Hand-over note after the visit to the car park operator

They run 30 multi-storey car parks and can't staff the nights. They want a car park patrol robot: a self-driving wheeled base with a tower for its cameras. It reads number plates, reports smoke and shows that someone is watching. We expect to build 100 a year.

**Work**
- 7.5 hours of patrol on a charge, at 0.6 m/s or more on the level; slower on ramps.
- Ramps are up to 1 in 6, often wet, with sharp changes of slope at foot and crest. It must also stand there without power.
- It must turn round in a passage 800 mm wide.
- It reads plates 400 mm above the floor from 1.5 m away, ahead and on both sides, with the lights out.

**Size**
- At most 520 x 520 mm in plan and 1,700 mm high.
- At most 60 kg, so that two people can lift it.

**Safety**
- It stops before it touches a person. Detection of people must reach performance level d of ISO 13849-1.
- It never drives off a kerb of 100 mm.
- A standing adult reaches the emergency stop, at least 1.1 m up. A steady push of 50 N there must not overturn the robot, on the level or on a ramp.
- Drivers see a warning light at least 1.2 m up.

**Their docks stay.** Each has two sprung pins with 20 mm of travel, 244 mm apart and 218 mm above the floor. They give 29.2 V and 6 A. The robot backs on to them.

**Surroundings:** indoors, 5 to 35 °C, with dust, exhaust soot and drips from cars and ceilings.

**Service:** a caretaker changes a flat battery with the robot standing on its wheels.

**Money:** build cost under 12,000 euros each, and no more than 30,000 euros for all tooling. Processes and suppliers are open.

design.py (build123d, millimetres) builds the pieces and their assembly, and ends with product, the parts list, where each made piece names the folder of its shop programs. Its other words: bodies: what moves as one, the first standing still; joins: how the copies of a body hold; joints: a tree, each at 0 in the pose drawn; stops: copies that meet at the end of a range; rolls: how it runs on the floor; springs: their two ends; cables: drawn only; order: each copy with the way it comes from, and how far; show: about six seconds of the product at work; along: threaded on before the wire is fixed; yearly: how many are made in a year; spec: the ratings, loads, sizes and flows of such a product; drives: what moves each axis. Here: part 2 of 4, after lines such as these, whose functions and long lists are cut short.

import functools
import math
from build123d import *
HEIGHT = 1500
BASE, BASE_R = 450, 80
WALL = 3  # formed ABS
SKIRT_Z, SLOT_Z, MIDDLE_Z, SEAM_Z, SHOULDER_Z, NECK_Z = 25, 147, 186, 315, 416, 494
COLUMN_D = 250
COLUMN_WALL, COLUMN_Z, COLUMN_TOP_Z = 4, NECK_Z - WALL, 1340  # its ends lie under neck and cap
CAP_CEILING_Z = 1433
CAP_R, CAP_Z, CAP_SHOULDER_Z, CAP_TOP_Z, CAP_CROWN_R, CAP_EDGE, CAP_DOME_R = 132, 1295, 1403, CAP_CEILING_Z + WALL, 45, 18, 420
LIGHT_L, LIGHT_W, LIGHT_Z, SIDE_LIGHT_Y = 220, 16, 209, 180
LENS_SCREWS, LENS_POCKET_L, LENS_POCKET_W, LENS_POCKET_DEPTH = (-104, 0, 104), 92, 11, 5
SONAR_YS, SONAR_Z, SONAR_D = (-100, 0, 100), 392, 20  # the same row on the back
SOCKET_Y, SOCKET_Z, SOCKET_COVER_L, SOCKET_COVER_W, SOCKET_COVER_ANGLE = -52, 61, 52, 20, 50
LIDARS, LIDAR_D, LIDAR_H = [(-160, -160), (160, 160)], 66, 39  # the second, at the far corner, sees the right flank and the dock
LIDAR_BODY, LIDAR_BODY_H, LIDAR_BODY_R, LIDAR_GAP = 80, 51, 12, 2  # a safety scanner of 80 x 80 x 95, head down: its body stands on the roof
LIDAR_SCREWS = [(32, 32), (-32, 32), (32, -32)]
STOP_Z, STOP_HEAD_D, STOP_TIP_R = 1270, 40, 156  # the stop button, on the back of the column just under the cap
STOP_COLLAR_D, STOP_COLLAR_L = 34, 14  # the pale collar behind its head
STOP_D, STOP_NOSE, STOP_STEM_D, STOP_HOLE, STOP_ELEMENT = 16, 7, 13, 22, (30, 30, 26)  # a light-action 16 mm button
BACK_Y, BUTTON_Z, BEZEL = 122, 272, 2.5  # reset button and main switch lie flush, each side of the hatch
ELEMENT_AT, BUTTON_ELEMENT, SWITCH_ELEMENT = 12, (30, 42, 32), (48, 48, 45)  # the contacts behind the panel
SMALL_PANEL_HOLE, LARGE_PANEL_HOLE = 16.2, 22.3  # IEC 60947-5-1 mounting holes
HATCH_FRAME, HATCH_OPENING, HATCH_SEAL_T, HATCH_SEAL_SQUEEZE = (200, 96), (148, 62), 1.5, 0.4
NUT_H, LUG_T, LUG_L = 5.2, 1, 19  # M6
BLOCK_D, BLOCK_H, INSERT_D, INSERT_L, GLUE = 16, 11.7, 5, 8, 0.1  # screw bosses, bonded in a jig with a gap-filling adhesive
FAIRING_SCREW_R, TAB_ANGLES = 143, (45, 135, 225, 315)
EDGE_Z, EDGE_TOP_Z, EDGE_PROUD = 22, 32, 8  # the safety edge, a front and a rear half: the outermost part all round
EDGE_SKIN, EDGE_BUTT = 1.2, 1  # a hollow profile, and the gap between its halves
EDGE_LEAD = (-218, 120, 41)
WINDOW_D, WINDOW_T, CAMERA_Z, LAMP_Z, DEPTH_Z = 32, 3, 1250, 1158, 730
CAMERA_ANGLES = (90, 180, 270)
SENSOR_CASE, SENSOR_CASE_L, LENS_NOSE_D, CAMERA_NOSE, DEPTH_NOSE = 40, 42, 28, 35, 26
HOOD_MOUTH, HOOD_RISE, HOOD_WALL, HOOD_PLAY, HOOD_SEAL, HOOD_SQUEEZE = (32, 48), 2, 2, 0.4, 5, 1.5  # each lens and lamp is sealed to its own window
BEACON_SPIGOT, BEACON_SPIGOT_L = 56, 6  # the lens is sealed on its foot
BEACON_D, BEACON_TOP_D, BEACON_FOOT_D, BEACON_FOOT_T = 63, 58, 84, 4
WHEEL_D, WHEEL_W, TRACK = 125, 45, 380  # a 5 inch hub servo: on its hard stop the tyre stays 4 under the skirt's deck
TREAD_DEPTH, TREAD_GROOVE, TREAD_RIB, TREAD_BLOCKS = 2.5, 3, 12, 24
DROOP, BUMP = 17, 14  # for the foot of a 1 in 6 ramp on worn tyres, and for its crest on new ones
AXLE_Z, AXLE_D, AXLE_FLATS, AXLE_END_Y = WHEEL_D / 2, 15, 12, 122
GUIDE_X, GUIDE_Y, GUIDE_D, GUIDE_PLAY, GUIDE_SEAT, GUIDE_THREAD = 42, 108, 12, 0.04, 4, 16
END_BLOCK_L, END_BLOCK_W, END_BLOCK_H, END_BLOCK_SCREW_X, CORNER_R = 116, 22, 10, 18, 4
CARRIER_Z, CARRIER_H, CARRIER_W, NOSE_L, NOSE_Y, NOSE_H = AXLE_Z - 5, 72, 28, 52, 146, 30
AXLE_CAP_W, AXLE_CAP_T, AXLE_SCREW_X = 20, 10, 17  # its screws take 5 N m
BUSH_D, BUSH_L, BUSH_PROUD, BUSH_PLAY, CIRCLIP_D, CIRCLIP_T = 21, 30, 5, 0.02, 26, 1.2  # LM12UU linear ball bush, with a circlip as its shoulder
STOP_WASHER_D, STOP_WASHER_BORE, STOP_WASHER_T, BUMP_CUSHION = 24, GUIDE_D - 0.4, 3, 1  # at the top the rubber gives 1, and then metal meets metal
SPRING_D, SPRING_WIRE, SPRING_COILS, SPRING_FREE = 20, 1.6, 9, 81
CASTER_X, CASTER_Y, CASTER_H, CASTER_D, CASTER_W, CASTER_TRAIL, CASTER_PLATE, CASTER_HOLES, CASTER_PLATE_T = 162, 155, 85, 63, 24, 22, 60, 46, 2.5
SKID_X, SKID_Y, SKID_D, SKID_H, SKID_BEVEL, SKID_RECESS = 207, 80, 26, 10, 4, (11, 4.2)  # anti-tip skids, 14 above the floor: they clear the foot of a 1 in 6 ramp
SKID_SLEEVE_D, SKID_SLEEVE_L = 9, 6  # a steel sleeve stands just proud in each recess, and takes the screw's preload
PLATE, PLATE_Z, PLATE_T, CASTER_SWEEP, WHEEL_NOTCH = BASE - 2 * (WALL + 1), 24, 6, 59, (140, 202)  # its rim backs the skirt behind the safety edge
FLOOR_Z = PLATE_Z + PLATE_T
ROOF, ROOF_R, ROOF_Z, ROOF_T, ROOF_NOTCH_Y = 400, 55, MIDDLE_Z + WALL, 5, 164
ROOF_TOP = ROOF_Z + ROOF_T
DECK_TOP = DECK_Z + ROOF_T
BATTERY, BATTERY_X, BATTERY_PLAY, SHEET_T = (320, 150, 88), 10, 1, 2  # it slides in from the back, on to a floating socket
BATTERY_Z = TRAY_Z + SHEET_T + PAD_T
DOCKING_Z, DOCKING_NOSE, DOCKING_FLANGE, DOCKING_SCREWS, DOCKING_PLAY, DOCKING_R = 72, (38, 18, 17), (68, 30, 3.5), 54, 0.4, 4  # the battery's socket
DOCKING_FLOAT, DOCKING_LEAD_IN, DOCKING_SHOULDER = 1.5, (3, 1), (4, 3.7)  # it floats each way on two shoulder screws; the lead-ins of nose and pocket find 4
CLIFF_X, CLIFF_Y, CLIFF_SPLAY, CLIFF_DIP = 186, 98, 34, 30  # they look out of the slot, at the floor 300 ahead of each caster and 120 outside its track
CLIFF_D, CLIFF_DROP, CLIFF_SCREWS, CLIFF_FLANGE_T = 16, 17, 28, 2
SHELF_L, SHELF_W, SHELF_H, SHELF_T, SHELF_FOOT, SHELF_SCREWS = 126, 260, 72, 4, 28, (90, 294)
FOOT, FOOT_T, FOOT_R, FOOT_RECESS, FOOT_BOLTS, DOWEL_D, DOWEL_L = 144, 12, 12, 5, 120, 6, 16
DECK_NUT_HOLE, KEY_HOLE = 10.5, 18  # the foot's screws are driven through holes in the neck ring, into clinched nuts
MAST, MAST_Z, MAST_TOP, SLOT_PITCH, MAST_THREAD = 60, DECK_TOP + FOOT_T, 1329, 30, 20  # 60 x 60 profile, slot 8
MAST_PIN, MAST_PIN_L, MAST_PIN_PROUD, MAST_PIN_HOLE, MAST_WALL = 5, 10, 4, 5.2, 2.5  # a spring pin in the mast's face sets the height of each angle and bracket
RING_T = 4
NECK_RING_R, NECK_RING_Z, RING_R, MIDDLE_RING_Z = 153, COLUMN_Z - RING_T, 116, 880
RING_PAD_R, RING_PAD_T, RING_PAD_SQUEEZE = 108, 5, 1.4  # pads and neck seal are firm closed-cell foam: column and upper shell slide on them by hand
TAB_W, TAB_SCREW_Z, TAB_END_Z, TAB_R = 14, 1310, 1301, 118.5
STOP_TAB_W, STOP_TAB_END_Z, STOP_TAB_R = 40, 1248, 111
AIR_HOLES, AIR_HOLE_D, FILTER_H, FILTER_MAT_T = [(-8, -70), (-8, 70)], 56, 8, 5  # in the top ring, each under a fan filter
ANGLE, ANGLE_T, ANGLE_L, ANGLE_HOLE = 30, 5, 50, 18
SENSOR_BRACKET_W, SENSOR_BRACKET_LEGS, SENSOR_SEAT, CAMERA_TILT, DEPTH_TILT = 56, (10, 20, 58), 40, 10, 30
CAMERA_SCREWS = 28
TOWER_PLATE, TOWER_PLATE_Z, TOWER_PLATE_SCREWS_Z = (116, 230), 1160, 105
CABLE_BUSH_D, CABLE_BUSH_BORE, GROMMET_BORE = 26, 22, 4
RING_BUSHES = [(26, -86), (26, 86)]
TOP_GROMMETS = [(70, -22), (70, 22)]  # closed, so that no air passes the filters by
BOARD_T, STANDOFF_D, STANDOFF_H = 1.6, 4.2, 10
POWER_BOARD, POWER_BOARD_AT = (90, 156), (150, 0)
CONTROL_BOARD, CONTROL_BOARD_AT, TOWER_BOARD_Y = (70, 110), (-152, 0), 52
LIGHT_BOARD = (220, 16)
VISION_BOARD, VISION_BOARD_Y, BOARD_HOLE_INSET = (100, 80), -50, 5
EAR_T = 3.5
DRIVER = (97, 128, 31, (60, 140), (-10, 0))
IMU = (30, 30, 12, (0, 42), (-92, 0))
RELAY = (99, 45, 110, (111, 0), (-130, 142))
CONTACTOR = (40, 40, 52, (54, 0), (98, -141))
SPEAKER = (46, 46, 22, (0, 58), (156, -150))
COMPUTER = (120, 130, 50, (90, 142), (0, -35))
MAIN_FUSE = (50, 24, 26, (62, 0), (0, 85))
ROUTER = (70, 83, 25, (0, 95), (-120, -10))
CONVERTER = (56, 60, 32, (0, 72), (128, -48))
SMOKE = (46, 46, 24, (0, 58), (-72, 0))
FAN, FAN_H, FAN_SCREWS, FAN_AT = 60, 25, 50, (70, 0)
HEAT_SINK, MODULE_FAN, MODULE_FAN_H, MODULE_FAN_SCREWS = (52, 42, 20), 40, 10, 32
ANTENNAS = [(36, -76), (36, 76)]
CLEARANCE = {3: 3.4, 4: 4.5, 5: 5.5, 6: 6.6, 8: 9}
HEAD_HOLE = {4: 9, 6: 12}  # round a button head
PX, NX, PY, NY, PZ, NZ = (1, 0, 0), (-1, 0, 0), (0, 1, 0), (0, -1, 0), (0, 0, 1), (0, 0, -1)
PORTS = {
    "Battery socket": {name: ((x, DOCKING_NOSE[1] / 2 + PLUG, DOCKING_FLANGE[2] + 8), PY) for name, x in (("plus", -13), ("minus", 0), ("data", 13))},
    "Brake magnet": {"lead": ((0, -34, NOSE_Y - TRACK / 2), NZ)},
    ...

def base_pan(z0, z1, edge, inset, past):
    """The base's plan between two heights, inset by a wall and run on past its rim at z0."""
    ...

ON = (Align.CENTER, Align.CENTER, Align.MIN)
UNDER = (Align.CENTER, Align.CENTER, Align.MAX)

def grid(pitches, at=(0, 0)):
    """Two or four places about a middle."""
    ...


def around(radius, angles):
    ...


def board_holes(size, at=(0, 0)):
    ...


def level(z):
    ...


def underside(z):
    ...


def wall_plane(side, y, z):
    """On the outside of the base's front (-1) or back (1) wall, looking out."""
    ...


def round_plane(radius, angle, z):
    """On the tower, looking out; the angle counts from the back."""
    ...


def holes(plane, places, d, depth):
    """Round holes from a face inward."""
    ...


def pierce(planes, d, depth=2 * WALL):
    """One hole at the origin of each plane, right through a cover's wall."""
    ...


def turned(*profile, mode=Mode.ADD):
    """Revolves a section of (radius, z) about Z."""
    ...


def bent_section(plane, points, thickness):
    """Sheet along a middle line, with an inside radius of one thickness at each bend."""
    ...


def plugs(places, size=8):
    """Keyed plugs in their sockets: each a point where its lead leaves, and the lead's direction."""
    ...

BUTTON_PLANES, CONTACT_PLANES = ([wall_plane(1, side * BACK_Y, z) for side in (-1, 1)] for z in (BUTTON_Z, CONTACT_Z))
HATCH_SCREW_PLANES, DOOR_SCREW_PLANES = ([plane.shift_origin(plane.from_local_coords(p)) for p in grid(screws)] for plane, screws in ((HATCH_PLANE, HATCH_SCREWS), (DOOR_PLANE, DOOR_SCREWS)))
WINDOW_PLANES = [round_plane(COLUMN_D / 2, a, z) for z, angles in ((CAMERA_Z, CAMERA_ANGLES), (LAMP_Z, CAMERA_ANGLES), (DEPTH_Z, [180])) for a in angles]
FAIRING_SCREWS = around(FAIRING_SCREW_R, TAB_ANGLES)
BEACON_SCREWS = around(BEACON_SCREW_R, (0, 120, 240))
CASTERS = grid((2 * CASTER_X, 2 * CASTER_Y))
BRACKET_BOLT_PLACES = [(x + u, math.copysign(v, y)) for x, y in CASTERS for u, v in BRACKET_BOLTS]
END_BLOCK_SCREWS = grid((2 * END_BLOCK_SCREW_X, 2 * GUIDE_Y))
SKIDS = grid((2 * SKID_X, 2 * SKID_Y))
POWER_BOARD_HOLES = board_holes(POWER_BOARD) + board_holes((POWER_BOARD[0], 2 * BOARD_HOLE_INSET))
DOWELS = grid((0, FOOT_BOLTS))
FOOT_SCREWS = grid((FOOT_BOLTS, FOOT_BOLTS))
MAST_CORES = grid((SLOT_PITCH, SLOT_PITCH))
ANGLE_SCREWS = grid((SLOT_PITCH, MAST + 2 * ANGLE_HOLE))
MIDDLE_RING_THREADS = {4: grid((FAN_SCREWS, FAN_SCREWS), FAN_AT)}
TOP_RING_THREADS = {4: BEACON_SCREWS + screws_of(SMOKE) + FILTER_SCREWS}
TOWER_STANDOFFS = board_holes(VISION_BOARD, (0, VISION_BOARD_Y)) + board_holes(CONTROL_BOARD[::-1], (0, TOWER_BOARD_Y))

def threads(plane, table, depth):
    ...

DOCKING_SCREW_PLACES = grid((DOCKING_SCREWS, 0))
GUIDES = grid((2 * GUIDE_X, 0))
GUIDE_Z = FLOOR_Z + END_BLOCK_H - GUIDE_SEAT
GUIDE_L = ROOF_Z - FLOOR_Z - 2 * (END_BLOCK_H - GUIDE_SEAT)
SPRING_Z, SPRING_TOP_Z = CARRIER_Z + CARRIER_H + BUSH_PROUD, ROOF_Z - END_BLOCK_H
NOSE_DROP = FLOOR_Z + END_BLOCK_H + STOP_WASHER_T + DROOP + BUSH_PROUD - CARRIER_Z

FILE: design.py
BUFFER_L, BUFFER_SPIGOT = SPRING_TOP_Z - CARRIER_Z - CARRIER_H - BUMP - STOP_WASHER_T, STOP_WASHER_T - BUMP_CUSHION
GROOVE_W, GROOVE_DEPTH = AXLE_D + 0.2, AXLE_Z + AXLE_FLATS / 2 - CARRIER_Z
AXLE_SCREWS = grid((2 * AXLE_SCREW_X, 0), (0, NOSE_Y - AXLE_CAP_W / 2 - GUIDE_Y))
END_BLOCK_THREADS, END_BLOCK_HOLES = grid((2 * END_BLOCK_SCREW_X, 0)), [*GUIDES, (0, 0)]
LEAD_IN, COUNTERBORE_D = 0.5, 15


def lead_in(plane, places, d):
    with Locations(plane):
        with Locations(*places):
            Cone(d / 2 - 1, d / 2 + LEAD_IN, 1 + LEAD_IN, align=UNDER, mode=Mode.SUBTRACT)


def make_end_block():
    with BuildPart() as part:
        with BuildSketch():
            RectangleRounded(END_BLOCK_L, END_BLOCK_W, CORNER_R)
        extrude(amount=END_BLOCK_H)
        top = level(END_BLOCK_H)
        holes(top, GUIDES, GUIDE_D, GUIDE_SEAT)
        lead_in(top, GUIDES, GUIDE_D)
        holes(top, END_BLOCK_HOLES, CLEARANCE[6], END_BLOCK_H)
        holes(top, END_BLOCK_THREADS, 6, END_BLOCK_H)
    return part.part


def make_guide():
    r = (GUIDE_D - GUIDE_PLAY) / 2
    with BuildPart() as part:
        Cylinder(r, GUIDE_L, align=ON)
        chamfer(part.edges().filter_by(GeomType.CIRCLE), 0.8)
        for end in (level(GUIDE_L), underside(0)):
            holes(end, [(0, 0)], 6, GUIDE_THREAD)
            holes(end, [(0, 0)], 5, GUIDE_THREAD + 4)
    return part.part


def carrier_plan(nose=True):
    with BuildSketch() as plan:
        Rectangle(END_BLOCK_L, CARRIER_W)
        if nose:
            Rectangle(NOSE_L, NOSE_Y - GUIDE_Y, align=(Align.CENTER, Align.MIN))
        fillet(plan.vertices().filter_by(lambda v: abs(v.X) > NOSE_L / 2 + 1 or v.Y > CARRIER_W), CORNER_R)
        if nose:
            fillet(plan.vertices().filter_by(lambda v: abs(abs(v.X) - NOSE_L / 2) < 0.01 and v.Y < CARRIER_W), 11)
    return plan.sketch


def make_wheel_carrier():
    """The origin lies between the guides, level with the underside of the nose."""
    with BuildPart() as part:
        extrude(carrier_plan(), amount=NOSE_H)
        extrude(carrier_plan(nose=False), amount=CARRIER_H)
        with BuildSketch():
            Rectangle(2 * END_BLOCK_L, END_BLOCK_L)
            with Locations((0, CARRIER_W / 2)):
                Rectangle(NOSE_L, NOSE_L, align=(Align.CENTER, Align.MIN), mode=Mode.SUBTRACT)
        extrude(amount=NOSE_DROP, mode=Mode.SUBTRACT)  # the nose drops past the end block
        Box(GROOVE_W, 2 * NOSE_L, GROOVE_DEPTH, align=ON, mode=Mode.SUBTRACT)  # takes the axle, and behind it the motor's lead
        holes(level(CARRIER_H), GUIDES, BUSH_D, CARRIER_H)
        lead_in(level(CARRIER_H), GUIDES, BUSH_D)
        lead_in(underside(NOSE_DROP), GUIDES, BUSH_D)
        holes(level(NOSE_H), AXLE_SCREWS, 6, NOSE_H)
    return part.part


def make_axle_cap():
    with BuildPart() as part:
        Box(NOSE_L, AXLE_CAP_W, AXLE_CAP_T, align=UNDER)
        holes(level(0), grid((2 * AXLE_SCREW_X, 0)), CLEARANCE[6], AXLE_CAP_T)
    return part.part


def sleeve(outer, bore, height):
    with BuildPart() as part:
        Cylinder(outer / 2, height, align=ON)
        Hole(bore / 2)
    return part.part


def make_stop_washer():
    return sleeve(STOP_WASHER_D, STOP_WASHER_BORE, STOP_WASHER_T)


def make_buffer():
    """Hangs under the top block. A stop washer on its end cushions the carrier, and the spigot in the washer is the hard stop."""
    with BuildPart() as part:
        Cylinder(STOP_WASHER_D / 2, BUFFER_L, align=UNDER)
        Cylinder((STOP_WASHER_BORE - GLUE) / 2, BUFFER_L + BUFFER_SPIGOT, align=UNDER)
        holes(level(0), [(0, 0)], 6, GUIDE_THREAD)
        holes(level(0), [(0, 0)], 5, GUIDE_THREAD + 4)
    return part.part


def make_spring():
    return sleeve(SPRING_D, SPRING_D - 2 * SPRING_WIRE, SPRING_TOP_Z - SPRING_Z)


# ================================================================ tower
def mast_section():
    """The outline with its eight T-slots, and the cross-shaped void."""
    slot = [(-4.1, 0), (-4.1, 2.2), (-8.25, 2.2), (-8.25, 4.6), (-3.9, 9), (3.9, 9), (8.25, 4.6), (8.25, 2.2), (4.1, 2.2), (4.1, 0)]
    side = [(-MAST / 2 + 1.5, -MAST / 2), *((at + u, v - MAST / 2) for at in (-SLOT_PITCH / 2, SLOT_PITCH / 2) for u, v in slot), (MAST / 2 - 1.5, -MAST / 2)]
    arm = [(-9, -9), (-9, -20), (-4.5, -24.5), (-4.5, MAST_WALL - MAST / 2), (4.5, MAST_WALL - MAST / 2), (4.5, -24.5), (9, -20)]
    return [[p for turn in range(4) for p in ([(x, y), (-y, x), (-x, -y), (y, -x)][turn] for x, y in points)] for points in (side, arm)]


def make_mast():
    outline, void = mast_section()
    with BuildPart() as part:
        with BuildSketch():
            Polygon(*outline, align=None)
            Polygon(*void, align=None, mode=Mode.SUBTRACT)
            with Locations(*MAST_CORES):
                Circle(3.4, mode=Mode.SUBTRACT)
        extrude(amount=MAST_TOP - MAST_Z)
        for end in (level(MAST_TOP - MAST_Z), underside(0)):
            holes(end, MAST_CORES, 8, MAST_THREAD)
        pierce([Pos(0, 0, -MAST_Z) * pin for pin in MAST_PINS], MAST_PIN, 2 * MAST_WALL)
    return part.part


def make_mast_foot():
    with BuildPart() as part:
        with BuildSketch():
            RectangleRounded(FOOT, FOOT, FOOT_R)
        extrude(amount=FOOT_T)
        holes(level(FOOT_T), FOOT_SCREWS + MAST_CORES, CLEARANCE[8], FOOT_T)
        holes(underside(0), MAST_CORES, COUNTERBORE_D, FOOT_RECESS)
        holes(level(FOOT_T), DOWELS, DOWEL_D, FOOT_T)
        lead_in(underside(0), DOWELS, DOWEL_D)
    return part.part


def mast_ring(radius):
    with BuildPart() as part:
        with BuildSketch():
            Circle(radius)
            RectangleRounded(MAST + 1, MAST + 1, 1.5, mode=Mode.SUBTRACT)
            with Locations(FAN_AT):
                Circle(FAN / 2 - 3, mode=Mode.SUBTRACT)  # the air goes down here
        extrude(amount=RING_T)
        holes(level(RING_T), ANGLE_SCREWS, CLEARANCE[5], RING_T)
        holes(level(RING_T), RING_BUSHES, CABLE_BUSH_D, RING_T)
    return part.part


def make_neck_ring():
    """The column and the upper shell stand on it; the heads of the fairing's screws lie in its rim, and locate the shell."""
    with BuildPart() as part:
        add(mast_ring(NECK_RING_R))
        holes(level(RING_T), FOOT_SCREWS, KEY_HOLE, RING_T)
        holes(level(RING_T), FAIRING_SCREWS, HEAD_HOLE[4], RING_T)
    return part.part


def make_middle_ring():
    with BuildPart() as part:
        add(mast_ring(RING_R))
        threads(level(RING_T), MIDDLE_RING_THREADS, RING_T)
    return part.part


def make_ring_pad():
    """Wipes the column's bore, so that it stands centred and the fan's air doesn't run past."""
    return sleeve(COLUMN_D - 2 * (COLUMN_WALL - RING_PAD_SQUEEZE), 2 * RING_PAD_R, RING_PAD_T)


def make_top_ring():
    """Four tabs for the column's bushes and one for the stop button are bent down out of its rim."""
    half = RING_T / 2
    tabs = [*((angle, TAB_R, TAB_W, TAB_END_Z) for angle in TAB_ANGLES), (0, STOP_TAB_R, STOP_TAB_W, STOP_TAB_END_Z)]
    with BuildPart() as part:
        with BuildSketch():
            Circle(RING_R)
            for angle, radius, width, _ in tabs:
                with Locations(*around(radius, [angle])):
                    Rectangle(4 * RING_T, width + 2 * RING_T, rotation=angle, mode=Mode.SUBTRACT)
        extrude(amount=RING_T)
        for angle, radius, width, end in tabs:
            tab = bent_section(Plane.XZ.rotated((0, 0, angle)), [(radius - 3 * RING_T, half), (radius - half, half), (radius - half, end - MAST_TOP)], RING_T)
            extrude(tab, amount=width / 2, both=True)
        pierce([round_plane(TAB_R, angle, TAB_SCREW_Z - MAST_TOP) for angle in TAB_ANGLES], 4)
        pierce([round_plane(STOP_TAB_R, 0, STOP_Z - MAST_TOP)], SMALL_PANEL_HOLE)
        top = level(RING_T)
        holes(top, MAST_CORES, CLEARANCE[8], RING_T)
        holes(top, TOP_GROMMETS, CABLE_BUSH_D, RING_T)
        holes(top, AIR_HOLES, AIR_HOLE_D, RING_T)
        holes(top, ANTENNAS, 6.5, RING_T)
        threads(top, TOP_RING_THREADS, RING_T)
    return part.part


def make_ring_angle():
    """One leg lies on the mast (y = 0), the other on the ring (z = 0)."""
    with BuildPart() as part:
        with BuildSketch(Plane.YZ):
            Polygon((0, 0), (ANGLE, 0), (ANGLE, ANGLE_T), (ANGLE_T, ANGLE_T), (ANGLE_T, ANGLE), (0, ANGLE), align=None)
        extrude(amount=ANGLE_L / 2, both=True)
        holes(level(ANGLE_T), grid((SLOT_PITCH, 0), (0, ANGLE_HOLE)), 5, ANGLE_T)
        holes(Plane.XZ, grid((SLOT_PITCH, 0), (0, ANGLE_HOLE)), CLEARANCE[5], ANGLE_T)
        holes(Plane.XZ, [(0, ANGLE_HOLE)], MAST_PIN_HOLE, ANGLE_T)
    return part.part


def sensor_seat(tilt):
    """The middle of the sensor's seat on a bracket's leaning face."""
    s, c = math.sin(math.radians(tilt)), math.cos(math.radians(tilt))
    return Plane((0, SENSOR_BRACKET_LEGS[1] + SENSOR_SEAT * c, SHEET_T / 2 + SENSOR_SEAT * s), x_dir=(1, 0, 0), z_dir=(0, -s, c)).offset(SHEET_T / 2)


def sensor_bracket(tilt):
    """Lies on the mast with y upward; its upper leg leans out, so that the sensor looks down."""
    below, above, leg = SENSOR_BRACKET_LEGS
    (u, v), = around(leg, [tilt])
    with BuildPart() as part:
        extrude(bent_section(Plane.YZ, [(-below, SHEET_T / 2), (above, SHEET_T / 2), (above + u, SHEET_T / 2 + v)], SHEET_T), amount=SENSOR_BRACKET_W / 2, both=True)
        ends = part.edges().filter_by(lambda e: abs(e.length - SHEET_T) < 0.01 and e.geom_type == GeomType.LINE).sort_by(Axis.Y)
        fillet(ends[:2] + ends[-2:], CORNER_R)
        holes(level(SHEET_T), grid((SLOT_PITCH, 0)), CLEARANCE[5], SHEET_T)
        holes(level(SHEET_T), [(0, 0)], MAST_PIN_HOLE, SHEET_T)
        holes(sensor_seat(tilt), grid((CAMERA_SCREWS, 0)), CLEARANCE[3], SHEET_T)
    return part.part


def make_camera_bracket():
    return sensor_bracket(CAMERA_TILT)


def make_depth_bracket():
    return sensor_bracket(DEPTH_TILT)


HOOD_R = COLUMN_D / 2 - COLUMN_WALL + HOOD_SQUEEZE - HOOD_SEAL


def hood_mouth(grow, start, radius):
    """An upright oval round the window, from a plane out to a radius of the column. z looks out from the column's axis, and y is up."""
    with BuildPart() as part:
        with BuildSketch(level(start)), Locations((0, HOOD_RISE)):
            SlotOverall(HOOD_MOUTH[1] + 2 * grow, HOOD_MOUTH[0] + 2 * grow, rotation=90)
        extrude(amount=COLUMN_D / 2)
        Cylinder(radius, COLUMN_D, rotation=(90, 0, 0), mode=Mode.INTERSECT)
    return part.part


def hood(tilt, nose):
    """Sits on a sensor's nose, clocked by its square case, and ends in the curve of the column."""
    seat = Plane(round_plane(0, 0, 0).location.inverse() * bracket_at(0, 0, tilt) * sensor_seat(tilt).location).offset(SENSOR_CASE_L)
    floor = seat.from_local_coords((0, -LENS_NOSE_D / 2, nose)).Z - HOOD_WALL
    with BuildPart() as part:
        add(hood_mouth(HOOD_SEAL, floor - HOOD_WALL, HOOD_R))
        with BuildSketch(seat):
            Circle(LENS_NOSE_D / 2 + HOOD_WALL)
        extrude(amount=nose - HOOD_WALL)
        with BuildSketch(seat):
            RectangleRounded(*[SENSOR_CASE + 2 * HOOD_WALL] * 2, CORNER_R + HOOD_WALL)
        extrude(amount=HOOD_WALL, both=True)
        with BuildSketch(seat):
            RectangleRounded(*[SENSOR_CASE + HOOD_PLAY] * 2, CORNER_R)
        extrude(amount=-HOOD_WALL, mode=Mode.SUBTRACT)
        holes(seat.offset(nose), [(0, 0)], LENS_NOSE_D + HOOD_PLAY, nose)
        add(hood_mouth(0, floor, COLUMN_D / 2), mode=Mode.SUBTRACT)
    return part.part


def make_camera_hood():
    return hood(CAMERA_TILT, CAMERA_NOSE)


def make_depth_hood():
    return hood(DEPTH_TILT, DEPTH_NOSE)


def make_hood_seal():
    """Foam tape round a hood's mouth. The column slides over its felt face."""
    with BuildPart() as part:
        add(hood_mouth(HOOD_SEAL, COLUMN_D / 4, HOOD_R + HOOD_SEAL))
        add(hood_mouth(0, COLUMN_D / 4, COLUMN_D / 2), mode=Mode.SUBTRACT)
        Cylinder(HOOD_R, COLUMN_D, rotation=(90, 0, 0), mode=Mode.SUBTRACT)
    return part.part


def make_tower_plate():
    with BuildPart() as part:
        with BuildSketch():
            RectangleRounded(*TOWER_PLATE, 2 * CORNER_R)
        extrude(amount=SHEET_T)
        holes(level(SHEET_T), grid((SLOT_PITCH, 2 * TOWER_PLATE_SCREWS_Z)), CLEARANCE[5], SHEET_T)
        holes(level(SHEET_T), [(0, -TOWER_PLATE_SCREWS_Z)], MAST_PIN_HOLE, SHEET_T)
        holes(level(SHEET_T), TOWER_STANDOFFS, STANDOFF_D, SHEET_T)
    return part.part


# ================================================================ circuit boards
def bare_board(size, places):
    with BuildPart() as part:
        with BuildSketch():
            RectangleRounded(*size, 2)
        extrude(amount=BOARD_T)
        holes(level(BOARD_T), places, 3.2, BOARD_T)
    return part.part


def make_power_board():
    return bare_board(POWER_BOARD, POWER_BOARD_HOLES)


def make_control_board():
    return bare_board(CONTROL_BOARD, board_holes(CONTROL_BOARD))


def make_light_board():
    return bare_board(LIGHT_BOARD, [(x, 0) for x in LENS_SCREWS])


# ================================================================ standard parts
HEADS = {"ISO4762": {4: (7, 4), 6: (10, 6), 8: (13, 8)}, "ISO7380": {3: (5.7, 1.65), 4: (7.6, 2.2), 5: (9.5, 2.75), 6: (10.5, 3.3), 8: (14, 4.4)}}


@functools.cache
def make_screw(name):
    standard, size = name.split(" M")
    d, length = map(int, size.split("x"))
    across, high = HEADS[standard][d]
    head = [(across / 2, high * 0.9), (across * 0.45, high)] if standard == "ISO4762" else [(across / 2, high * 0.15), (across * 0.45, high * 0.4), (across * 0.2, high)]
    with BuildPart() as part:
        turned((0, -length), (d * 0.4, -length), (d / 2, d * 0.1 - length), (d / 2, 0), (across / 2, 0), *head, (0, high))
        with BuildSketch(level(high)):
            RegularPolygon(d * (0.45 if standard == "ISO4762" else 0.35), 6)
        extrude(amount=-high * 0.55, mode=Mode.SUBTRACT)
    return part.part


@functools.cache
def make_nut(d, flats, height):
    with BuildPart() as part:
        with BuildSketch():
            RegularPolygon(flats / math.sqrt(3), 6)
        extrude(amount=height)
        Hole(d / 2)
    return part.part


def make_slot_nut():
    """z = 0 is the mast's face; it slides along y, and a sprung ball on the slot's floor keeps it where it is left."""
    with BuildPart() as part:
        with Locations((0, 0, -2.2)):
            Box(13, 16, 4, align=UNDER)
            Box(7.8, 16, 1.7, align=ON)
        with Locations((0, 5.5, -6)):
            Cylinder(2, 3, align=UNDER)
        fillet(part.edges().sort_by(Axis.Z)[0], 1.5)
        Hole(2.5)
    return part.part


def make_dowel():
    with BuildPart() as part:
        Cylinder(DOWEL_D / 2, DOWEL_L, align=ON)
        chamfer(part.edges().filter_by(GeomType.CIRCLE), 0.6)
    return part.part


def make_mast_pin():
    """z = 0 is the mast's face."""
    r, end = MAST_PIN / 2, MAST_PIN_PROUD - MAST_PIN_L
    with BuildPart() as part:
        turned((r - 1, end), (r - 0.4, end), (r, end + 1), (r, MAST_PIN_PROUD - 1), (r - 0.4, MAST_PIN_PROUD), (r - 1, MAST_PIN_PROUD))
    return part.part


def make_insert():
    with BuildPart() as part:
        Cylinder(INSERT_D / 2, INSERT_L, align=UNDER)
        Hole(2)
    return part.part


def make_cap_standoff():
    length = CAP_CEILING_Z - MAST_TOP - RING_T
    with BuildPart() as part:
        with BuildSketch():
            RegularPolygon(4, 6)
        extrude(amount=length)
        Cylinder(2, 6, align=UNDER)
        holes(level(length), [(0, 0)], 4, 12)
    return part.part


def make_guide_bush():
    """z = 0 is the circlip's bearing face."""
    with BuildPart() as part:
        bore, outside, end = GUIDE_D / 2, (BUSH_D - BUSH_PLAY) / 2, BUSH_PROUD - BUSH_L
        turned((bore, end), (outside - 0.5, end), (outside, end + 0.5), (outside, 0), (CIRCLIP_D / 2, 0), (CIRCLIP_D / 2, CIRCLIP_T), (outside, CIRCLIP_T), (outside, BUSH_PROUD), (bore, BUSH_PROUD))
    return part.part


def make_socket_screw():
    """z = 0 is the shoulder's seat; the socket's flange floats under the head."""
    d, length = DOCKING_SHOULDER
    with BuildPart() as part:
        turned((0, -2.5), (1.2, -2.5), (1.5, -2.2), (1.5, 0), (d / 2, 0), (d / 2, length), (5.5, length), (5.5, length + 2), (0, length + 2))
        with BuildSketch(level(length + 2)):
            RegularPolygon(1.15, 6)
        extrude(amount=-2, mode=Mode.SUBTRACT)
    return part.part


def make_thumb_screw():
    with BuildPart() as part:
        turned((0, -10), (2, -10), (2.5, -9.5), (2.5, 0), (5, 0), (5, 7.5), (10, 7.5), (10, 11.5), (0, 11.5))
    return part.part


def make_deck_nut():
    """z = 0 is the sheet's face; the knurled shank bites into it."""
    shank = DECK_NUT_HOLE / 2 + 0.045
    with BuildPart() as part:
        turned((4, -1.4), (shank, -1.4), (shank, 0), (6.35, 0), (6.35, 5.5), (4, 5.5))
    return part.part


def make_cable_bush():
    with BuildPart() as part:
        bore, outside = CABLE_BUSH_BORE / 2, CABLE_BUSH_D / 2
        turned((bore, -ROOF_T), (outside - 0.5, -ROOF_T), (outside, 0.5 - ROOF_T), (outside, 0), (outside + 2, 0), (outside + 2, 1.5), (bore + 1, 1.5), (bore, 0.5))
    return part.part


def make_grommet():
    """Slit to its middle, where it closes round one lead."""
    with BuildPart() as part:
        bore, outside = GROMMET_BORE / 2, CABLE_BUSH_D / 2
        turned((bore, 0), (outside - 3, 0), (outside - 3, -RING_T - 1), (outside - 0.5, -RING_T - 1), (outside, -RING_T), (outside, 0), (outside + 2, 0), (outside + 2, 1.5), (bore, 1.5))
    return part.part


# ================================================================ hub servo (z is the axle, and points outward) and caster
HUB_R, HUB_WALL, STATOR_R, STATOR_W, STATOR_TEETH, MAGNETS = 53, 3, 44.5, 22, 27, 30
BEARING_D, BEARING_W = 32, 9  # 6002-2RS
BRAKE_R, BRAKE_Z, BRAKE_PLATE_T, BRAKE_DISC_R, BRAKE_DISC_T, BRAKE_ARMATURE_T, BRAKE_GAP, BRAKE_SQUARE = 42, -23.5, 2, 34, 4, 3, 0.15, 24  # a flat brake, 84 x 20.5, on the hub's inner side
BRAKE_DISC_Z = BRAKE_Z - BRAKE_PLATE_T - BRAKE_GAP

def make_motor_stator():
    end, shoulder = AXLE_END_Y - TRACK / 2, NOSE_Y - TRACK / 2
    with BuildPart() as part:
        with BuildSketch(level(-STATOR_W / 2)):
            Circle(STATOR_R)
            with PolarLocations(STATOR_R - 4, STATOR_TEETH):
                Rectangle(14, 3, mode=Mode.SUBTRACT)
        extrude(amount=STATOR_W)
        for side in (-1, 1):
            turned((11, side * 2), (28, side * 2), (28, side * STATOR_W), (11, side * STATOR_W), mode=Mode.SUBTRACT)
        turned((0, end), (AXLE_D / 2 - 0.5, end), (AXLE_D / 2, end + 0.5), (AXLE_D / 2, WHEEL_W / 2 - 3), (0, WHEEL_W / 2 - 3))
        turned((10, -7), (26, -7), (26, -5.4), (10, -5.4))  # encoder and Hall board
        with Locations(*[(0, side * (AXLE_FLATS / 2 + 2), shoulder) for side in (-1, 1)]):
            Box(AXLE_D, 4, shoulder - end, align=UNDER, mode=Mode.SUBTRACT)
        holes(underside(end), [(0, 0)], 7, -end - 8)
    return part.part


def make_motor_rotor():
    half, seat = WHEEL_W / 2, STATOR_W / 2
    with BuildPart() as part:
        turned((AXLE_D / 2 + 0.5, -half), (22, -half), (25, 2 - half), (HUB_R, 2 - half), (HUB_R, half - 2), (25, half - 2), (22, half), (0, half), (0, seat + BEARING_W),
               (BEARING_D / 2, seat + BEARING_W), (BEARING_D / 2, seat), (20, seat), (20, half - 5), (HUB_R - HUB_WALL, half - 5), (HUB_R - HUB_WALL, 5 - half), (20, 5 - half), (20, -seat),
               (BEARING_D / 2, -seat), (BEARING_D / 2, -seat - BEARING_W), (AXLE_D / 2 + 0.5, -seat - BEARING_W))
        with PolarLocations((STATOR_R + 0.7 + HUB_R - HUB_WALL + 1) / 2, MAGNETS):
            Box(HUB_R - HUB_WALL + 0.3 - STATOR_R, 8, STATOR_W)
        with BuildSketch(level(-half)):
            RectangleRounded(BRAKE_SQUARE, BRAKE_SQUARE, 3)  # drives the brake's disc
            Circle(AXLE_D / 2 + 0.5, mode=Mode.SUBTRACT)
        extrude(amount=BRAKE_DISC_Z - BRAKE_DISC_T + half)
    return part.part


def make_brake_magnet():
    """Keyed on the axle: the magnet with its coil and six springs, the armature, and the counter plate on three spacers. Drawn released."""
    armature, back = BRAKE_DISC_Z - BRAKE_DISC_T - BRAKE_GAP, NOSE_Y - TRACK / 2
    face = armature - BRAKE_ARMATURE_T - BRAKE_GAP
    with BuildPart() as part:
        turned((AXLE_D / 2, back), (BRAKE_R, back), (BRAKE_R, face), (34, face), (34, face - 1), (24, face - 1), (24, face), (AXLE_D / 2, face))
        for top, thickness in ((BRAKE_Z, BRAKE_PLATE_T), (armature, BRAKE_ARMATURE_T)):
            turned((19, top), (BRAKE_R, top), (BRAKE_R, top - thickness), (19, top - thickness))
        with Locations((0, 0, face)):
            with PolarLocations(BRAKE_R - 4, 3):
                Cylinder(3, BRAKE_Z - face, align=ON)
            with PolarLocations(21.5, 6):
                Cylinder(2, BRAKE_GAP, align=ON)
    return part.part


def make_brake_disc():
    with BuildPart() as part:
        with BuildSketch(level(BRAKE_DISC_Z)):
            Circle(BRAKE_DISC_R)
            RectangleRounded(BRAKE_SQUARE + 0.06, BRAKE_SQUARE + 0.06, 3, mode=Mode.SUBTRACT)
        extrude(amount=-BRAKE_DISC_T)
    return part.part


def make_tyre():
    """Solid rubber: a middle rib, and shoulder blocks between which the water leaves."""
    r, root = WHEEL_D / 2, WHEEL_D / 2 - TREAD_DEPTH
    with BuildPart() as part:
        Cylinder(r, WHEEL_W - 2)
        fillet(part.edges().filter_by(GeomType.CIRCLE), 5)
        for side in (-1, 1):
            turned(*((radius, side * (TREAD_RIB / 2 + z)) for radius, z in ((root, 0), (r, 0), (r, TREAD_GROOVE), (root, TREAD_GROOVE))), mode=Mode.SUBTRACT)
            with PolarLocations(r, TREAD_BLOCKS), Locations((0, 0, side * (TREAD_RIB + TREAD_GROOVE + WHEEL_W / 2) / 2)):
                Box(2 * TREAD_DEPTH - 1, TREAD_GROOVE, WHEEL_W / 2, mode=Mode.SUBTRACT)
        Hole(HUB_R)
    return part.part


def make_caster_plate():
    """z = 0 is the mounting face."""
    with BuildPart() as part:
        with BuildSketch():
            RectangleRounded(CASTER_PLATE, CASTER_PLATE, 6)
        extrude(amount=-CASTER_PLATE_T)
        holes(level(0), grid((CASTER_HOLES, CASTER_HOLES)), CLEARANCE[6], CASTER_PLATE_T)
        turned((0, -1), (22, -1), (22, -8), (6, -8), (6, -13.1), (14, -13.1), (14, -16), (0, -16))  # ball races and king pin
    return part.part


def make_caster_fork():
    drop = CASTER_D / 2 - CASTER_H
    with BuildPart() as part:
        turned((6.05, -8), (23, -8), (23, -13), (6.05, -13))
        with BuildSketch(Plane.XZ.offset(CASTER_W / 2 + 0.5), Plane.XZ.offset(-CASTER_W / 2 - 3)):
            Polygon((-17, -12), (CASTER_TRAIL - 8, drop - 4), (CASTER_TRAIL + 9, drop), (17, -12), align=None)
            with Locations((CASTER_TRAIL, drop)):
                Circle(9)
        extrude(amount=2.5)
        with Locations(Plane.XZ.shift_origin((CASTER_TRAIL, 0, drop))):
            Cylinder(4, CASTER_W + 10)
        holes(level(-13), [(0, 0)], 29, 3.5)
    return part.part


def make_caster_wheel():
    with BuildPart() as part:
        Cylinder(CASTER_D / 2, CASTER_W)
        fillet(part.edges().filter_by(GeomType.CIRCLE), 5)
        for side in (-1, 1):
            turned((9, side * 7), (21, side * 7), (23, side * CASTER_W / 2), (9, side * CASTER_W / 2), mode=Mode.SUBTRACT)
        Hole(4.05)
    return part.part


# ================================================================ bought electrics: cases, flanges and plugs
def boxed(name, unit, fins=0, round_body=False):
    """A case on a flange with screw holes, with its plugs."""
    length, width, height, pitches, _ = unit
    with BuildPart() as part:
        with BuildSketch():
            RectangleRounded(max(length, pitches[0] + 11), max(width, pitches[1] + 11), 4)
        extrude(amount=EAR_T)
        with BuildSketch():
            Circle(length / 2) if round_body else RectangleRounded(length, width, 3)
        extrude(amount=height)
        if fins:
            with Locations((0, 0, height)), GridLocations(0, 7, 1, fins):
                Box(length, 4, 7, align=UNDER, mode=Mode.SUBTRACT)
        holes(level(EAR_T), grid(pitches), CLEARANCE[4], EAR_T)
        plugs(PORTS[name])
    return part.part


def make_battery():
    """Its plug lies sunk in its front end, below the middle, so that it goes home one way only. The back end has a grip."""
    with BuildPart() as part:
        Box(*BATTERY, align=ON)
        fillet(part.edges(), 4)
        with BuildSketch(Plane.YZ.offset(-BATTERY[0] / 2)), Locations((0, DOCKING_Z - BATTERY_Z)):
            RectangleRounded(*(side + DOCKING_PLAY for side in DOCKING_NOSE[:2]), DOCKING_R)
        extrude(amount=DOCKING_NOSE[2] - SHEET_T - BATTERY_PLAY, mode=Mode.SUBTRACT)
        chamfer(part.faces().sort_by(Axis.X)[0].inner_wires()[0].edges(), DOCKING_LEAD_IN[1])
        with BuildSketch(Plane.XZ), Locations((BATTERY[0] / 2, BATTERY[2] / 2)):
            Polygon((0, 0), (0, 22), (-6, 22), (-6, 34), (-24, 34), (-24, 0), align=None)
        extrude(amount=45, both=True, mode=Mode.SUBTRACT)
    return part.part


def make_battery_socket():
    """z = 0 is the face of its flange on the tray's wall. The tray guides the battery, and the socket follows it."""
    with BuildPart() as part:
        with BuildSketch():
            RectangleRounded(*DOCKING_NOSE[:2], DOCKING_R)
        extrude(amount=DOCKING_NOSE[2], both=True)
        chamfer(part.faces().sort_by(Axis.Z)[0].edges(), DOCKING_LEAD_IN[0])
        with BuildSketch():
            RectangleRounded(*DOCKING_FLANGE[:2], 3)
        extrude(amount=DOCKING_FLANGE[2])
        holes(level(DOCKING_FLANGE[2]), DOCKING_SCREW_PLACES, DOCKING_SHOULDER[0] + 2 * DOCKING_FLOAT, DOCKING_FLANGE[2])
        plugs(PORTS["Battery socket"], 7)
    return part.part


def fan(name, size, height, pitch, screw):
    with BuildPart() as part:
        with BuildSketch():
            RectangleRounded(size, size, 4)
            Circle(size / 2 - 1.5, mode=Mode.SUBTRACT)
        extrude(amount=height)
        Cylinder(size / 5, height - 1, align=ON)
        for angle in (0, 90):
            Box(size - 1, 3, 2, rotation=(0, 0, angle), align=ON)
        with PolarLocations(0.3 * size, 7), Locations((0, 0, height / 2 + 1)):
            Box(size / 4, size / 5, 1, rotation=(40, 0, 0))
        holes(level(height), grid((pitch, pitch)), CLEARANCE[screw], height)
        plugs(PORTS[name], 6)
    return part.part


def make_fan():
    return fan("Fan", FAN, FAN_H, FAN_SCREWS, 4)


def make_module_fan():
    return fan("Module fan", MODULE_FAN, MODULE_FAN_H, MODULE_FAN_SCREWS, 3)


def make_filter_frame():
    """Its grille holds the mat down on the ring, round the air hole."""
    with BuildPart() as part:
        with BuildSketch():
            RectangleRounded(FAN, FAN, 4)
            Circle(AIR_HOLE_D / 2, mode=Mode.SUBTRACT)
        extrude(amount=FILTER_H)
        with Locations((0, 0, FILTER_MAT_T)):
            for angle in (0, 60, 120):
                Box(AIR_HOLE_D + 1, 2, FILTER_H - FILTER_MAT_T, rotation=(0, 0, angle), align=ON)
        holes(level(FILTER_MAT_T), [(0, 0)], AIR_HOLE_D + 2, FILTER_MAT_T)
        holes(level(FILTER_H), grid((FAN_SCREWS, FAN_SCREWS)), CLEARANCE[4], FILTER_H)
    return part.part


def make_filter_mat():
    with BuildPart() as part:
        Cylinder(AIR_HOLE_D / 2 + 1, FILTER_MAT_T, align=ON)
    return part.part


def make_lidar():
    """z = 0 is its seat on the roof. The head hangs through into the slot, and the scan leaves by its waist; three screws from above hold it."""
    r = LIDAR_D / 2
    with BuildPart() as part:
        with BuildSketch():
            RectangleRounded(LIDAR_BODY, LIDAR_BODY, LIDAR_BODY_R)
        extrude(amount=LIDAR_BODY_H)
        holes(level(LIDAR_BODY_H), [(x * 1.15, y * 1.15) for x, y in LIDAR_SCREWS], 26, LIDAR_BODY_H - EAR_T)
        holes(level(EAR_T), LIDAR_SCREWS, CLEARANCE[4], EAR_T)
        head = (0, -LIDAR_H), (r - 3, -LIDAR_H), (r, 3 - LIDAR_H), (r, -30), (r - 1, -29), (r - 1, -15), (r, -14)
        turned((0, 0), *((radius, z - ROOF_T) for radius, z in head), (r, 0))
        plugs(PORTS["Lidar"])
    return part.part


def make_cliff_sensor():
    """Hangs through the roof. Its slanted eye looks along x and down, above the lidars' plane."""
    with BuildPart() as part:
        turned((0, 8), (CLIFF_D / 2, 8), (CLIFF_D / 2, -CLIFF_DROP), (0, -CLIFF_DROP))
        (out, down), = around(1, [-CLIFF_DIP])
        split(bisect_by=Plane((CLIFF_D / 2, 0, -ROOF_T - WALL), z_dir=(out, 0, down)), keep=Keep.BOTTOM)
        with BuildSketch():
            SlotOverall(CLIFF_SCREWS + 8, 8, rotation=90)
        extrude(amount=CLIFF_FLANGE_T)
        holes(level(CLIFF_FLANGE_T), grid((0, CLIFF_SCREWS)), CLEARANCE[3], CLIFF_FLANGE_T)
        plugs(PORTS["Cliff sensor"], 5)
    return part.part


def make_ultrasonic_sensor():
    with BuildPart() as part:
        turned((0, -24), (7, -24), (7, -14), (8, -14), (8, 0), (SONAR_D / 2, 0), (SONAR_D / 2 - 0.5, 1.2), (7.5, 1.2), (7.5, 0.6), (0, 0.6))
    return part.part


def make_charge_socket():
    with BuildPart() as part:
        with BuildSketch():
            with Locations(*around((SOCKET_COVER_L - SOCKET_COVER_W) / 2, [SOCKET_COVER_ANGLE])):
                SlotOverall(SOCKET_COVER_L, SOCKET_COVER_W, rotation=SOCKET_COVER_ANGLE)
        extrude(amount=2)
        fillet(part.faces().sort_by(Axis.Z)[-1].edges(), 1)
        turned((0, -24), (6, -24), (6, -14), (8, -14), (8, 0), (0, 0))
    return part.part


def panel_body():
    with BuildPart() as part:
        turned((0, -20), (10, -20), (10, -ELEMENT_AT), (11, -ELEMENT_AT), (11, 0), (15, 0), (15, BEZEL - 2), (13, BEZEL), (0, BEZEL))
    return part.part


def make_stop_button():
    r = STOP_D / 2
    with BuildPart() as part:
        turned((0, -20), (r - 1, -20), (r - 1, -ELEMENT_AT), (r, -ELEMENT_AT), (r, 0), (r + 4, 0), (r + 4, 2), (r, 2), (r, STOP_NOSE), (0, STOP_NOSE))
        holes(level(STOP_NOSE), [(0, 0)], 10, STOP_NOSE + 2)
    return part.part


def make_stop_collar():
    """Screws on to the button's nose, through the column, which it doesn't touch."""
    r, bore, neck, out = STOP_COLLAR_D / 2, STOP_STEM_D / 2 + 0.2, STOP_HOLE / 2 - 1, COLUMN_D / 2 + 1 - STOP_TAB_R
    with BuildPart() as part:
        turned((STOP_D / 2, 2), (neck, 2), (neck, out), (r, out), (r, out + STOP_COLLAR_L - 2), (r - 2, out + STOP_COLLAR_L), (bore, out + STOP_COLLAR_L), (bore, STOP_NOSE + 1), (STOP_D / 2, STOP_NOSE + 1))
    return part.part


def element(size, tail=20):
    """The contacts, which latch on the tail of a button or switch once its nut is tight."""
    with BuildPart() as part:
        with BuildSketch():
            RectangleRounded(*size[:2], 2)
        extrude(amount=-size[2])
        holes(level(0), [(0, 0)], tail - 0.08, 8.5)
    return part.part


def make_reset_button_head():
    with BuildPart() as part:
        turned((0, BEZEL), (11, BEZEL), (10.5, BEZEL + 0.5), (0, BEZEL + 0.5))
    return part.part


def make_ring_lug():
    with BuildPart() as part:
        with BuildSketch():
            Circle(6)
            Rectangle(LUG_L - 5, 5, align=(Align.MAX, Align.CENTER))
            Circle(3.2, mode=Mode.SUBTRACT)
        extrude(amount=LUG_T)
        with Locations(Plane((-LUG_L, 0, LUG_T / 2), z_dir=PX)):
            Cylinder(2.8, 10, align=ON)
    return part.part


def make_stop_head():
    """Screws on to the button's plunger, through the collar."""
    tip, r = STOP_TIP_R - STOP_TAB_R, STOP_HEAD_D / 2
    with BuildPart() as part:
        turned((0, 0), (5, 0), (5, STOP_NOSE), (STOP_STEM_D / 2, STOP_NOSE), (STOP_STEM_D / 2, tip - 11), (r, tip - 11), (r, tip - 5), (r - 6, tip - 1), (0, tip))
    return part.part


def make_switch_knob():
    """The lock's barrel, with the key out."""
    with BuildPart() as part:
        turned((0, BEZEL), (9, BEZEL), (8.5, BEZEL + 1), (0, BEZEL + 1))
        with Locations((0, 0, BEZEL + 1)):
            Box(2, 9, 0.7, align=UNDER, mode=Mode.SUBTRACT)
    return part.part


def make_safety_edge():
    """The front half: a hollow switching profile, bonded round the outside of the skirt's rim and under it. Its lead rises inside."""
    with BuildPart() as part:
        for outer, inner, skin, round_, mode in ((EDGE_PROUD, -WALL, 0, 4, Mode.ADD), (EDGE_PROUD - EDGE_SKIN, EDGE_SKIN, EDGE_SKIN, 4 - EDGE_SKIN, Mode.SUBTRACT)):
            with BuildPart(mode=mode) as ring:
                with BuildSketch(level(EDGE_Z + skin)):
                    for more, way in ((outer, Mode.ADD), (inner, Mode.SUBTRACT)):
                        RectangleRounded(BASE + 2 * more, BASE + 2 * more, BASE_R + more, mode=way)
                extrude(amount=EDGE_TOP_Z - EDGE_Z - 2 * skin)
                fillet([edge for k in (0, -1) for edge in ring.faces().sort_by(Axis.Z)[k].outer_wire().edges()], round_)
        add(base_pan(SKIRT_Z, SLOT_Z, 0, -GLUE, GLUE), mode=Mode.SUBTRACT)
        split(bisect_by=Plane.YZ.offset(-EDGE_BUTT / 2), keep=Keep.BOTTOM)
        with Locations((*EDGE_LEAD[:2], EDGE_Z)):
            Box(6, 8, EDGE_LEAD[2] - EDGE_Z, align=ON)
            with Locations((-WALL, 0)):
                Box(6, 8, SKIRT_Z - GLUE - EDGE_Z, align=ON)
    return part.part


def sensor_case(name, nose):
    r, tip = LENS_NOSE_D / 2, SENSOR_CASE_L + nose
    with BuildPart() as part:
        with BuildSketch():
            RectangleRounded(SENSOR_CASE, SENSOR_CASE, CORNER_R)
        extrude(amount=SENSOR_CASE_L)
        turned((0, SENSOR_CASE_L), (r, SENSOR_CASE_L), (r, tip), (r - 2, tip), (r - 4, tip - 3), (0, tip - 2))
        holes(underside(0), grid((CAMERA_SCREWS, 0)), 3, 6)
        plugs(PORTS[name])
    return part.part


def make_camera():
    return sensor_case("Camera", CAMERA_NOSE)


def make_infrared_lamp():
    return sensor_case("Infrared lamp", CAMERA_NOSE)


def make_depth_camera():
    return sensor_case("Depth camera", DEPTH_NOSE)


def make_carrier_board():
    """With its 260-pin socket, two tapped spacers for the module, and the row of ports."""
    with BuildPart() as part:
        add(bare_board(VISION_BOARD, board_holes(VISION_BOARD)))
        with Locations((0, -16, BOARD_T)):
            Box(74, 6, 9, align=ON)
        with Locations((0, -31, BOARD_T)):
            Box(80, 14, 14, align=ON)
        with Locations(*[(x, y, BOARD_T) for x, y in MODULE_SCREWS]):
            Cylinder(2.8, MODULE_Z - BOARD_T, align=ON)
        holes(level(MODULE_Z), MODULE_SCREWS, 3, MODULE_Z)
        plugs(PORTS["Carrier board"])
    return part.part


MODULE, MODULE_Y, MODULE_Z, MODULE_T, MODULE_SCREWS = (69.6, 45), 9.5, 6.6, 1.2, grid((62, 0), (0, 28))


def make_gpu_module():
    with BuildPart() as part:
        Box(*MODULE, MODULE_T, align=ON)
        Box(32, 32, MODULE_T + 2, align=ON)
        with Locations(*grid((46, 16))):
            Box(9, 12, MODULE_T + 1.5, align=ON)
        holes(level(MODULE_T), [(x, y - MODULE_Y) for x, y in MODULE_SCREWS], 3.2, MODULE_T)
    return part.part


MODULE_FAN_PLACES = grid((MODULE_FAN_SCREWS, MODULE_FAN_SCREWS))


def make_heat_sink():
    """Its fan blows into the fins, and the air leaves at both their ends."""
    with BuildPart() as part:
        Box(*HEAT_SINK, align=ON)
        with Locations((0, 0, HEAT_SINK[2])), GridLocations(4.5, 0, 11, 1):
            Box(3, HEAT_SINK[1], HEAT_SINK[2] - 4, align=UNDER, mode=Mode.SUBTRACT)
        with Locations(*MODULE_FAN_PLACES):
            Box(6, 6, HEAT_SINK[2], align=ON)
        holes(level(HEAT_SINK[2]), MODULE_FAN_PLACES, 3, 8)
    return part.part


def make_antenna():
    with BuildPart() as part:
        turned((0, -12), (3, -12), (3, 0), (6, 0), (6, 18), (5, 20), (4, 76), (2, 78), (0, 78))
    return part.part


def make_beacon_foot():
    with BuildPart() as part:
        Cylinder(BEACON_FOOT_D / 2, BEACON_FOOT_T, align=ON)
        fillet(part.edges().sort_by(Axis.Z)[-1], 1)
        Cylinder(BEACON_SPIGOT / 2 - GLUE, BEACON_FOOT_T + BEACON_SPIGOT_L, align=ON)
        Cylinder(10, 40, align=ON)  # the ring of lamps
        holes(level(BEACON_FOOT_T), BEACON_SCREWS, CLEARANCE[4], BEACON_FOOT_T)
        plugs(PORTS["Beacon foot"], 6)
    return part.part


def make_beacon_lens():
    high = HEIGHT - CAP_TOP_Z - BEACON_FOOT_T
    with BuildPart() as part:
        Cone(BEACON_D / 2, BEACON_TOP_D / 2, high, align=ON)
        fillet(part.edges().sort_by(Axis.Z)[-1], 8)
        offset(amount=-2, openings=part.faces().sort_by(Axis.Z)[0])
        add(sleeve(BEACON_D - 2, BEACON_SPIGOT, BEACON_SPIGOT_L))
    return part.part


# ================================================================ where the copies lie
FLIP = Rot(180, 0, 0)
SIDES = {"left": Rot(0, 0, 180), "right": Location()}
CORNERS = dict(zip(("front left", "front right", "rear left", "rear right"), CASTERS))
DEEP = Pos(0, 0, -WALL) * FLIP  # from a wall's outside to its inside
SHELF_TOP, TOP_RING_TOP, RING_HEIGHTS = ROOF_TOP + SHELF_H, MAST_TOP + RING_T, (NECK_RING_Z, MIDDLE_RING_Z)


def spots(places, z, turn=Location()):
    return [Pos(x, y, z) * turn for x, y in places]


def on_each(frames, places, z=0, turn=Location()):
    return [frame * spot for frame in frames for spot in spots(places, z, turn)]


def frames(planes, shift=Location()):
    return [plane.location * shift for plane in planes]


def bracket_at(angle, window_z, tilt=CAMERA_TILT):
    """A bracket on the mast, so high that its sensor looks through the window."""
    seat = sensor_seat(tilt).origin
    fall = (COLUMN_D / 2 - COLUMN_WALL / 2 - MAST / 2 - seat.Z) * math.tan(math.radians(tilt))
    return round_plane(MAST / 2, angle, window_z + fall - seat.Y).location


MODULES = [side * Pos(0, GUIDE_Y) for side in SIDES.values()]
HUBS = [side * Pos(0, TRACK / 2, AXLE_Z) * Rot(-90, 0, 0) for side in SIDES.values()]
SWIVELS = spots(CASTERS, CASTER_H)
LENSES = [wall_plane(-1, 0, LIGHT_Z).location * DEEP * Pos(0, 0, GLUE), *spots([(0, -SIDE_LIGHT_Y), (0, SIDE_LIGHT_Y)], ROOF_Z + GLUE)]
BEHIND = Pos(0, 0, -2 * WALL - GLUE)  # from a wall's outside to the back of a sheet that is bonded inside it
HATCH_SEAT = HATCH_SEAL_T - HATCH_SEAL_SQUEEZE - WALL - GLUE
BLOCKS = [*frames(DOOR_SCREW_PLANES + HATCH_SCREW_PLANES, BEHIND * Pos(0, 0, -GLUE)), *spots(FAIRING_SCREWS, NECK_Z + WALL + GLUE, FLIP)]
BLOCK_SEATS = ["Door strip-1"] * 2 + ["Door strip-2"] * 2 + ["Hatch frame-1"] * 4 + ["Fairing ring-1"] * 4
CONTACTS = [plane.location * Rot(0, 0, angle) for plane, angle in zip(CONTACT_PLANES, (-135, -45))]
BUSH_SEAT = Pos(0, 0, TAB_R - COLUMN_D / 2)
CAMERA_BRACKETS = [bracket_at(a, z) for z in (CAMERA_Z, LAMP_Z) for a in CAMERA_ANGLES]
DEPTH_BRACKET = bracket_at(180, DEPTH_Z, DEPTH_TILT)
SENSOR_SEATS = [*(bracket * sensor_seat(CAMERA_TILT).location for bracket in CAMERA_BRACKETS), DEPTH_BRACKET * sensor_seat(DEPTH_TILT).location]
TOWER = round_plane(MAST / 2, 0, TOWER_PLATE_Z).location
ANGLE_FACES = [round_plane(MAST / 2, a, z - ANGLE_HOLE).location for z in RING_HEIGHTS for a in (90, 270)]
BRACKET_FACES = [*CAMERA_BRACKETS, DEPTH_BRACKET, *on_each([TOWER], grid((0, 2 * TOWER_PLATE_SCREWS_Z)))]
MAST_PINS = ANGLE_FACES + BRACKET_FACES[:-1]
HOODS = frames(WINDOW_PLANES, Pos(0, 0, -COLUMN_D / 2))
SLOTS = grid((SLOT_PITCH, 0))
UNITS = {"Driver": (DRIVER, ROOF_TOP), "Inertial sensor": (IMU, ROOF_TOP), "Safety relay": (RELAY, ROOF_TOP), "Contactor": (CONTACTOR, ROOF_TOP), "Speaker": (SPEAKER, ROOF_TOP),
         "Navigation computer": (COMPUTER, SHELF_TOP), "Main fuse": (MAIN_FUSE, SHELF_TOP), "Router": (ROUTER, DECK_TOP), "Converter": (CONVERTER, DECK_TOP), "Smoke sensor": (SMOKE, TOP_RING_TOP)}
PANEL = [("Stop button", "Stop button head", "Stop element"), ("Reset button", "Reset button head", "Reset element"), ("Main switch", "Main switch knob", "Switch element")]
PANEL_PLANES = [round_plane(STOP_TAB_R, 0, STOP_Z), *BUTTON_PLANES[::-1]]
CARRIER_BOARD = TOWER * Pos(0, VISION_BOARD_Y, SHEET_T + STANDOFF_H)
SINK_SEAT = CARRIER_BOARD * Pos(0, MODULE_Y, MODULE_Z + MODULE_T + 2)

PLACES = {
    "Bottom plate": [Pos(0, 0, PLATE_Z)],
    "Caster bracket": [Pos(x, 0, FLOOR_Z) * Rot(0, 0, 0 if y > 0 else 180) for x, y in CASTERS],
    "Caster plate": SWIVELS,
    "Caster fork": SWIVELS,
    "Caster wheel": [Pos(x + CASTER_TRAIL, y, CASTER_D / 2) * Rot(90, 0, 0) for x, y in CASTERS],
    "Caster screw": on_each(SWIVELS, grid((CASTER_HOLES, CASTER_HOLES)), -CASTER_PLATE_T, FLIP),
    "Bracket screw": spots(BRACKET_BOLT_PLACES, PLATE_Z, FLIP),
    "Skid": spots(SKIDS, PLATE_Z - SKID_H),
    "Skid sleeve": spots(SKIDS, PLATE_Z - SKID_SLEEVE_L),
    "Skid screw": spots(SKIDS, PLATE_Z - SKID_SLEEVE_L, FLIP),
    "End block": [m * block for m in MODULES for block in (Pos(0, 0, FLOOR_Z), Pos(0, 0, ROOF_Z) * FLIP)],
    "Guide": on_each(MODULES, GUIDES, GUIDE_Z),
    "Guide screw": on_each(MODULES, GUIDES, FLOOR_Z, FLIP) + on_each(MODULES, END_BLOCK_HOLES, ROOF_Z),
    "End block screw": spots(END_BLOCK_SCREWS, PLATE_Z, FLIP) + spots(END_BLOCK_SCREWS, ROOF_TOP),
    "Stop washer": on_each(MODULES, GUIDES, FLOOR_Z + END_BLOCK_H) + on_each(MODULES, [(0, 0)], CARRIER_Z + CARRIER_H + BUMP),
    "Spring": on_each(MODULES, GUIDES, SPRING_Z),
    "Buffer": on_each(MODULES, [(0, 0)], SPRING_TOP_Z),
    "Wheel carrier": on_each(MODULES, [(0, 0)], CARRIER_Z),
    "Guide bush": on_each(MODULES, GUIDES, CARRIER_Z + NOSE_DROP, FLIP) + on_each(MODULES, GUIDES, CARRIER_Z + CARRIER_H),
    "Axle cap": on_each(MODULES, [(0, AXLE_SCREWS[0][1])], AXLE_Z - AXLE_FLATS / 2),
    "Axle screw": on_each(MODULES, AXLE_SCREWS, AXLE_Z - AXLE_FLATS / 2 - AXLE_CAP_T, FLIP),
    "Motor stator": HUBS,
    "Motor rotor": HUBS,
    "Tyre": HUBS,
    "Brake magnet": HUBS,
    "Brake disc": HUBS,
    "Hub bearing inner ring": [hub * Pos(0, 0, z) for hub in HUBS for z in (STATOR_W / 2, -STATOR_W / 2 - BEARING_W)],
    "Hub bearing outer ring": [hub * Pos(0, 0, z) for hub in HUBS for z in (STATOR_W / 2, -STATOR_W / 2 - BEARING_W)],
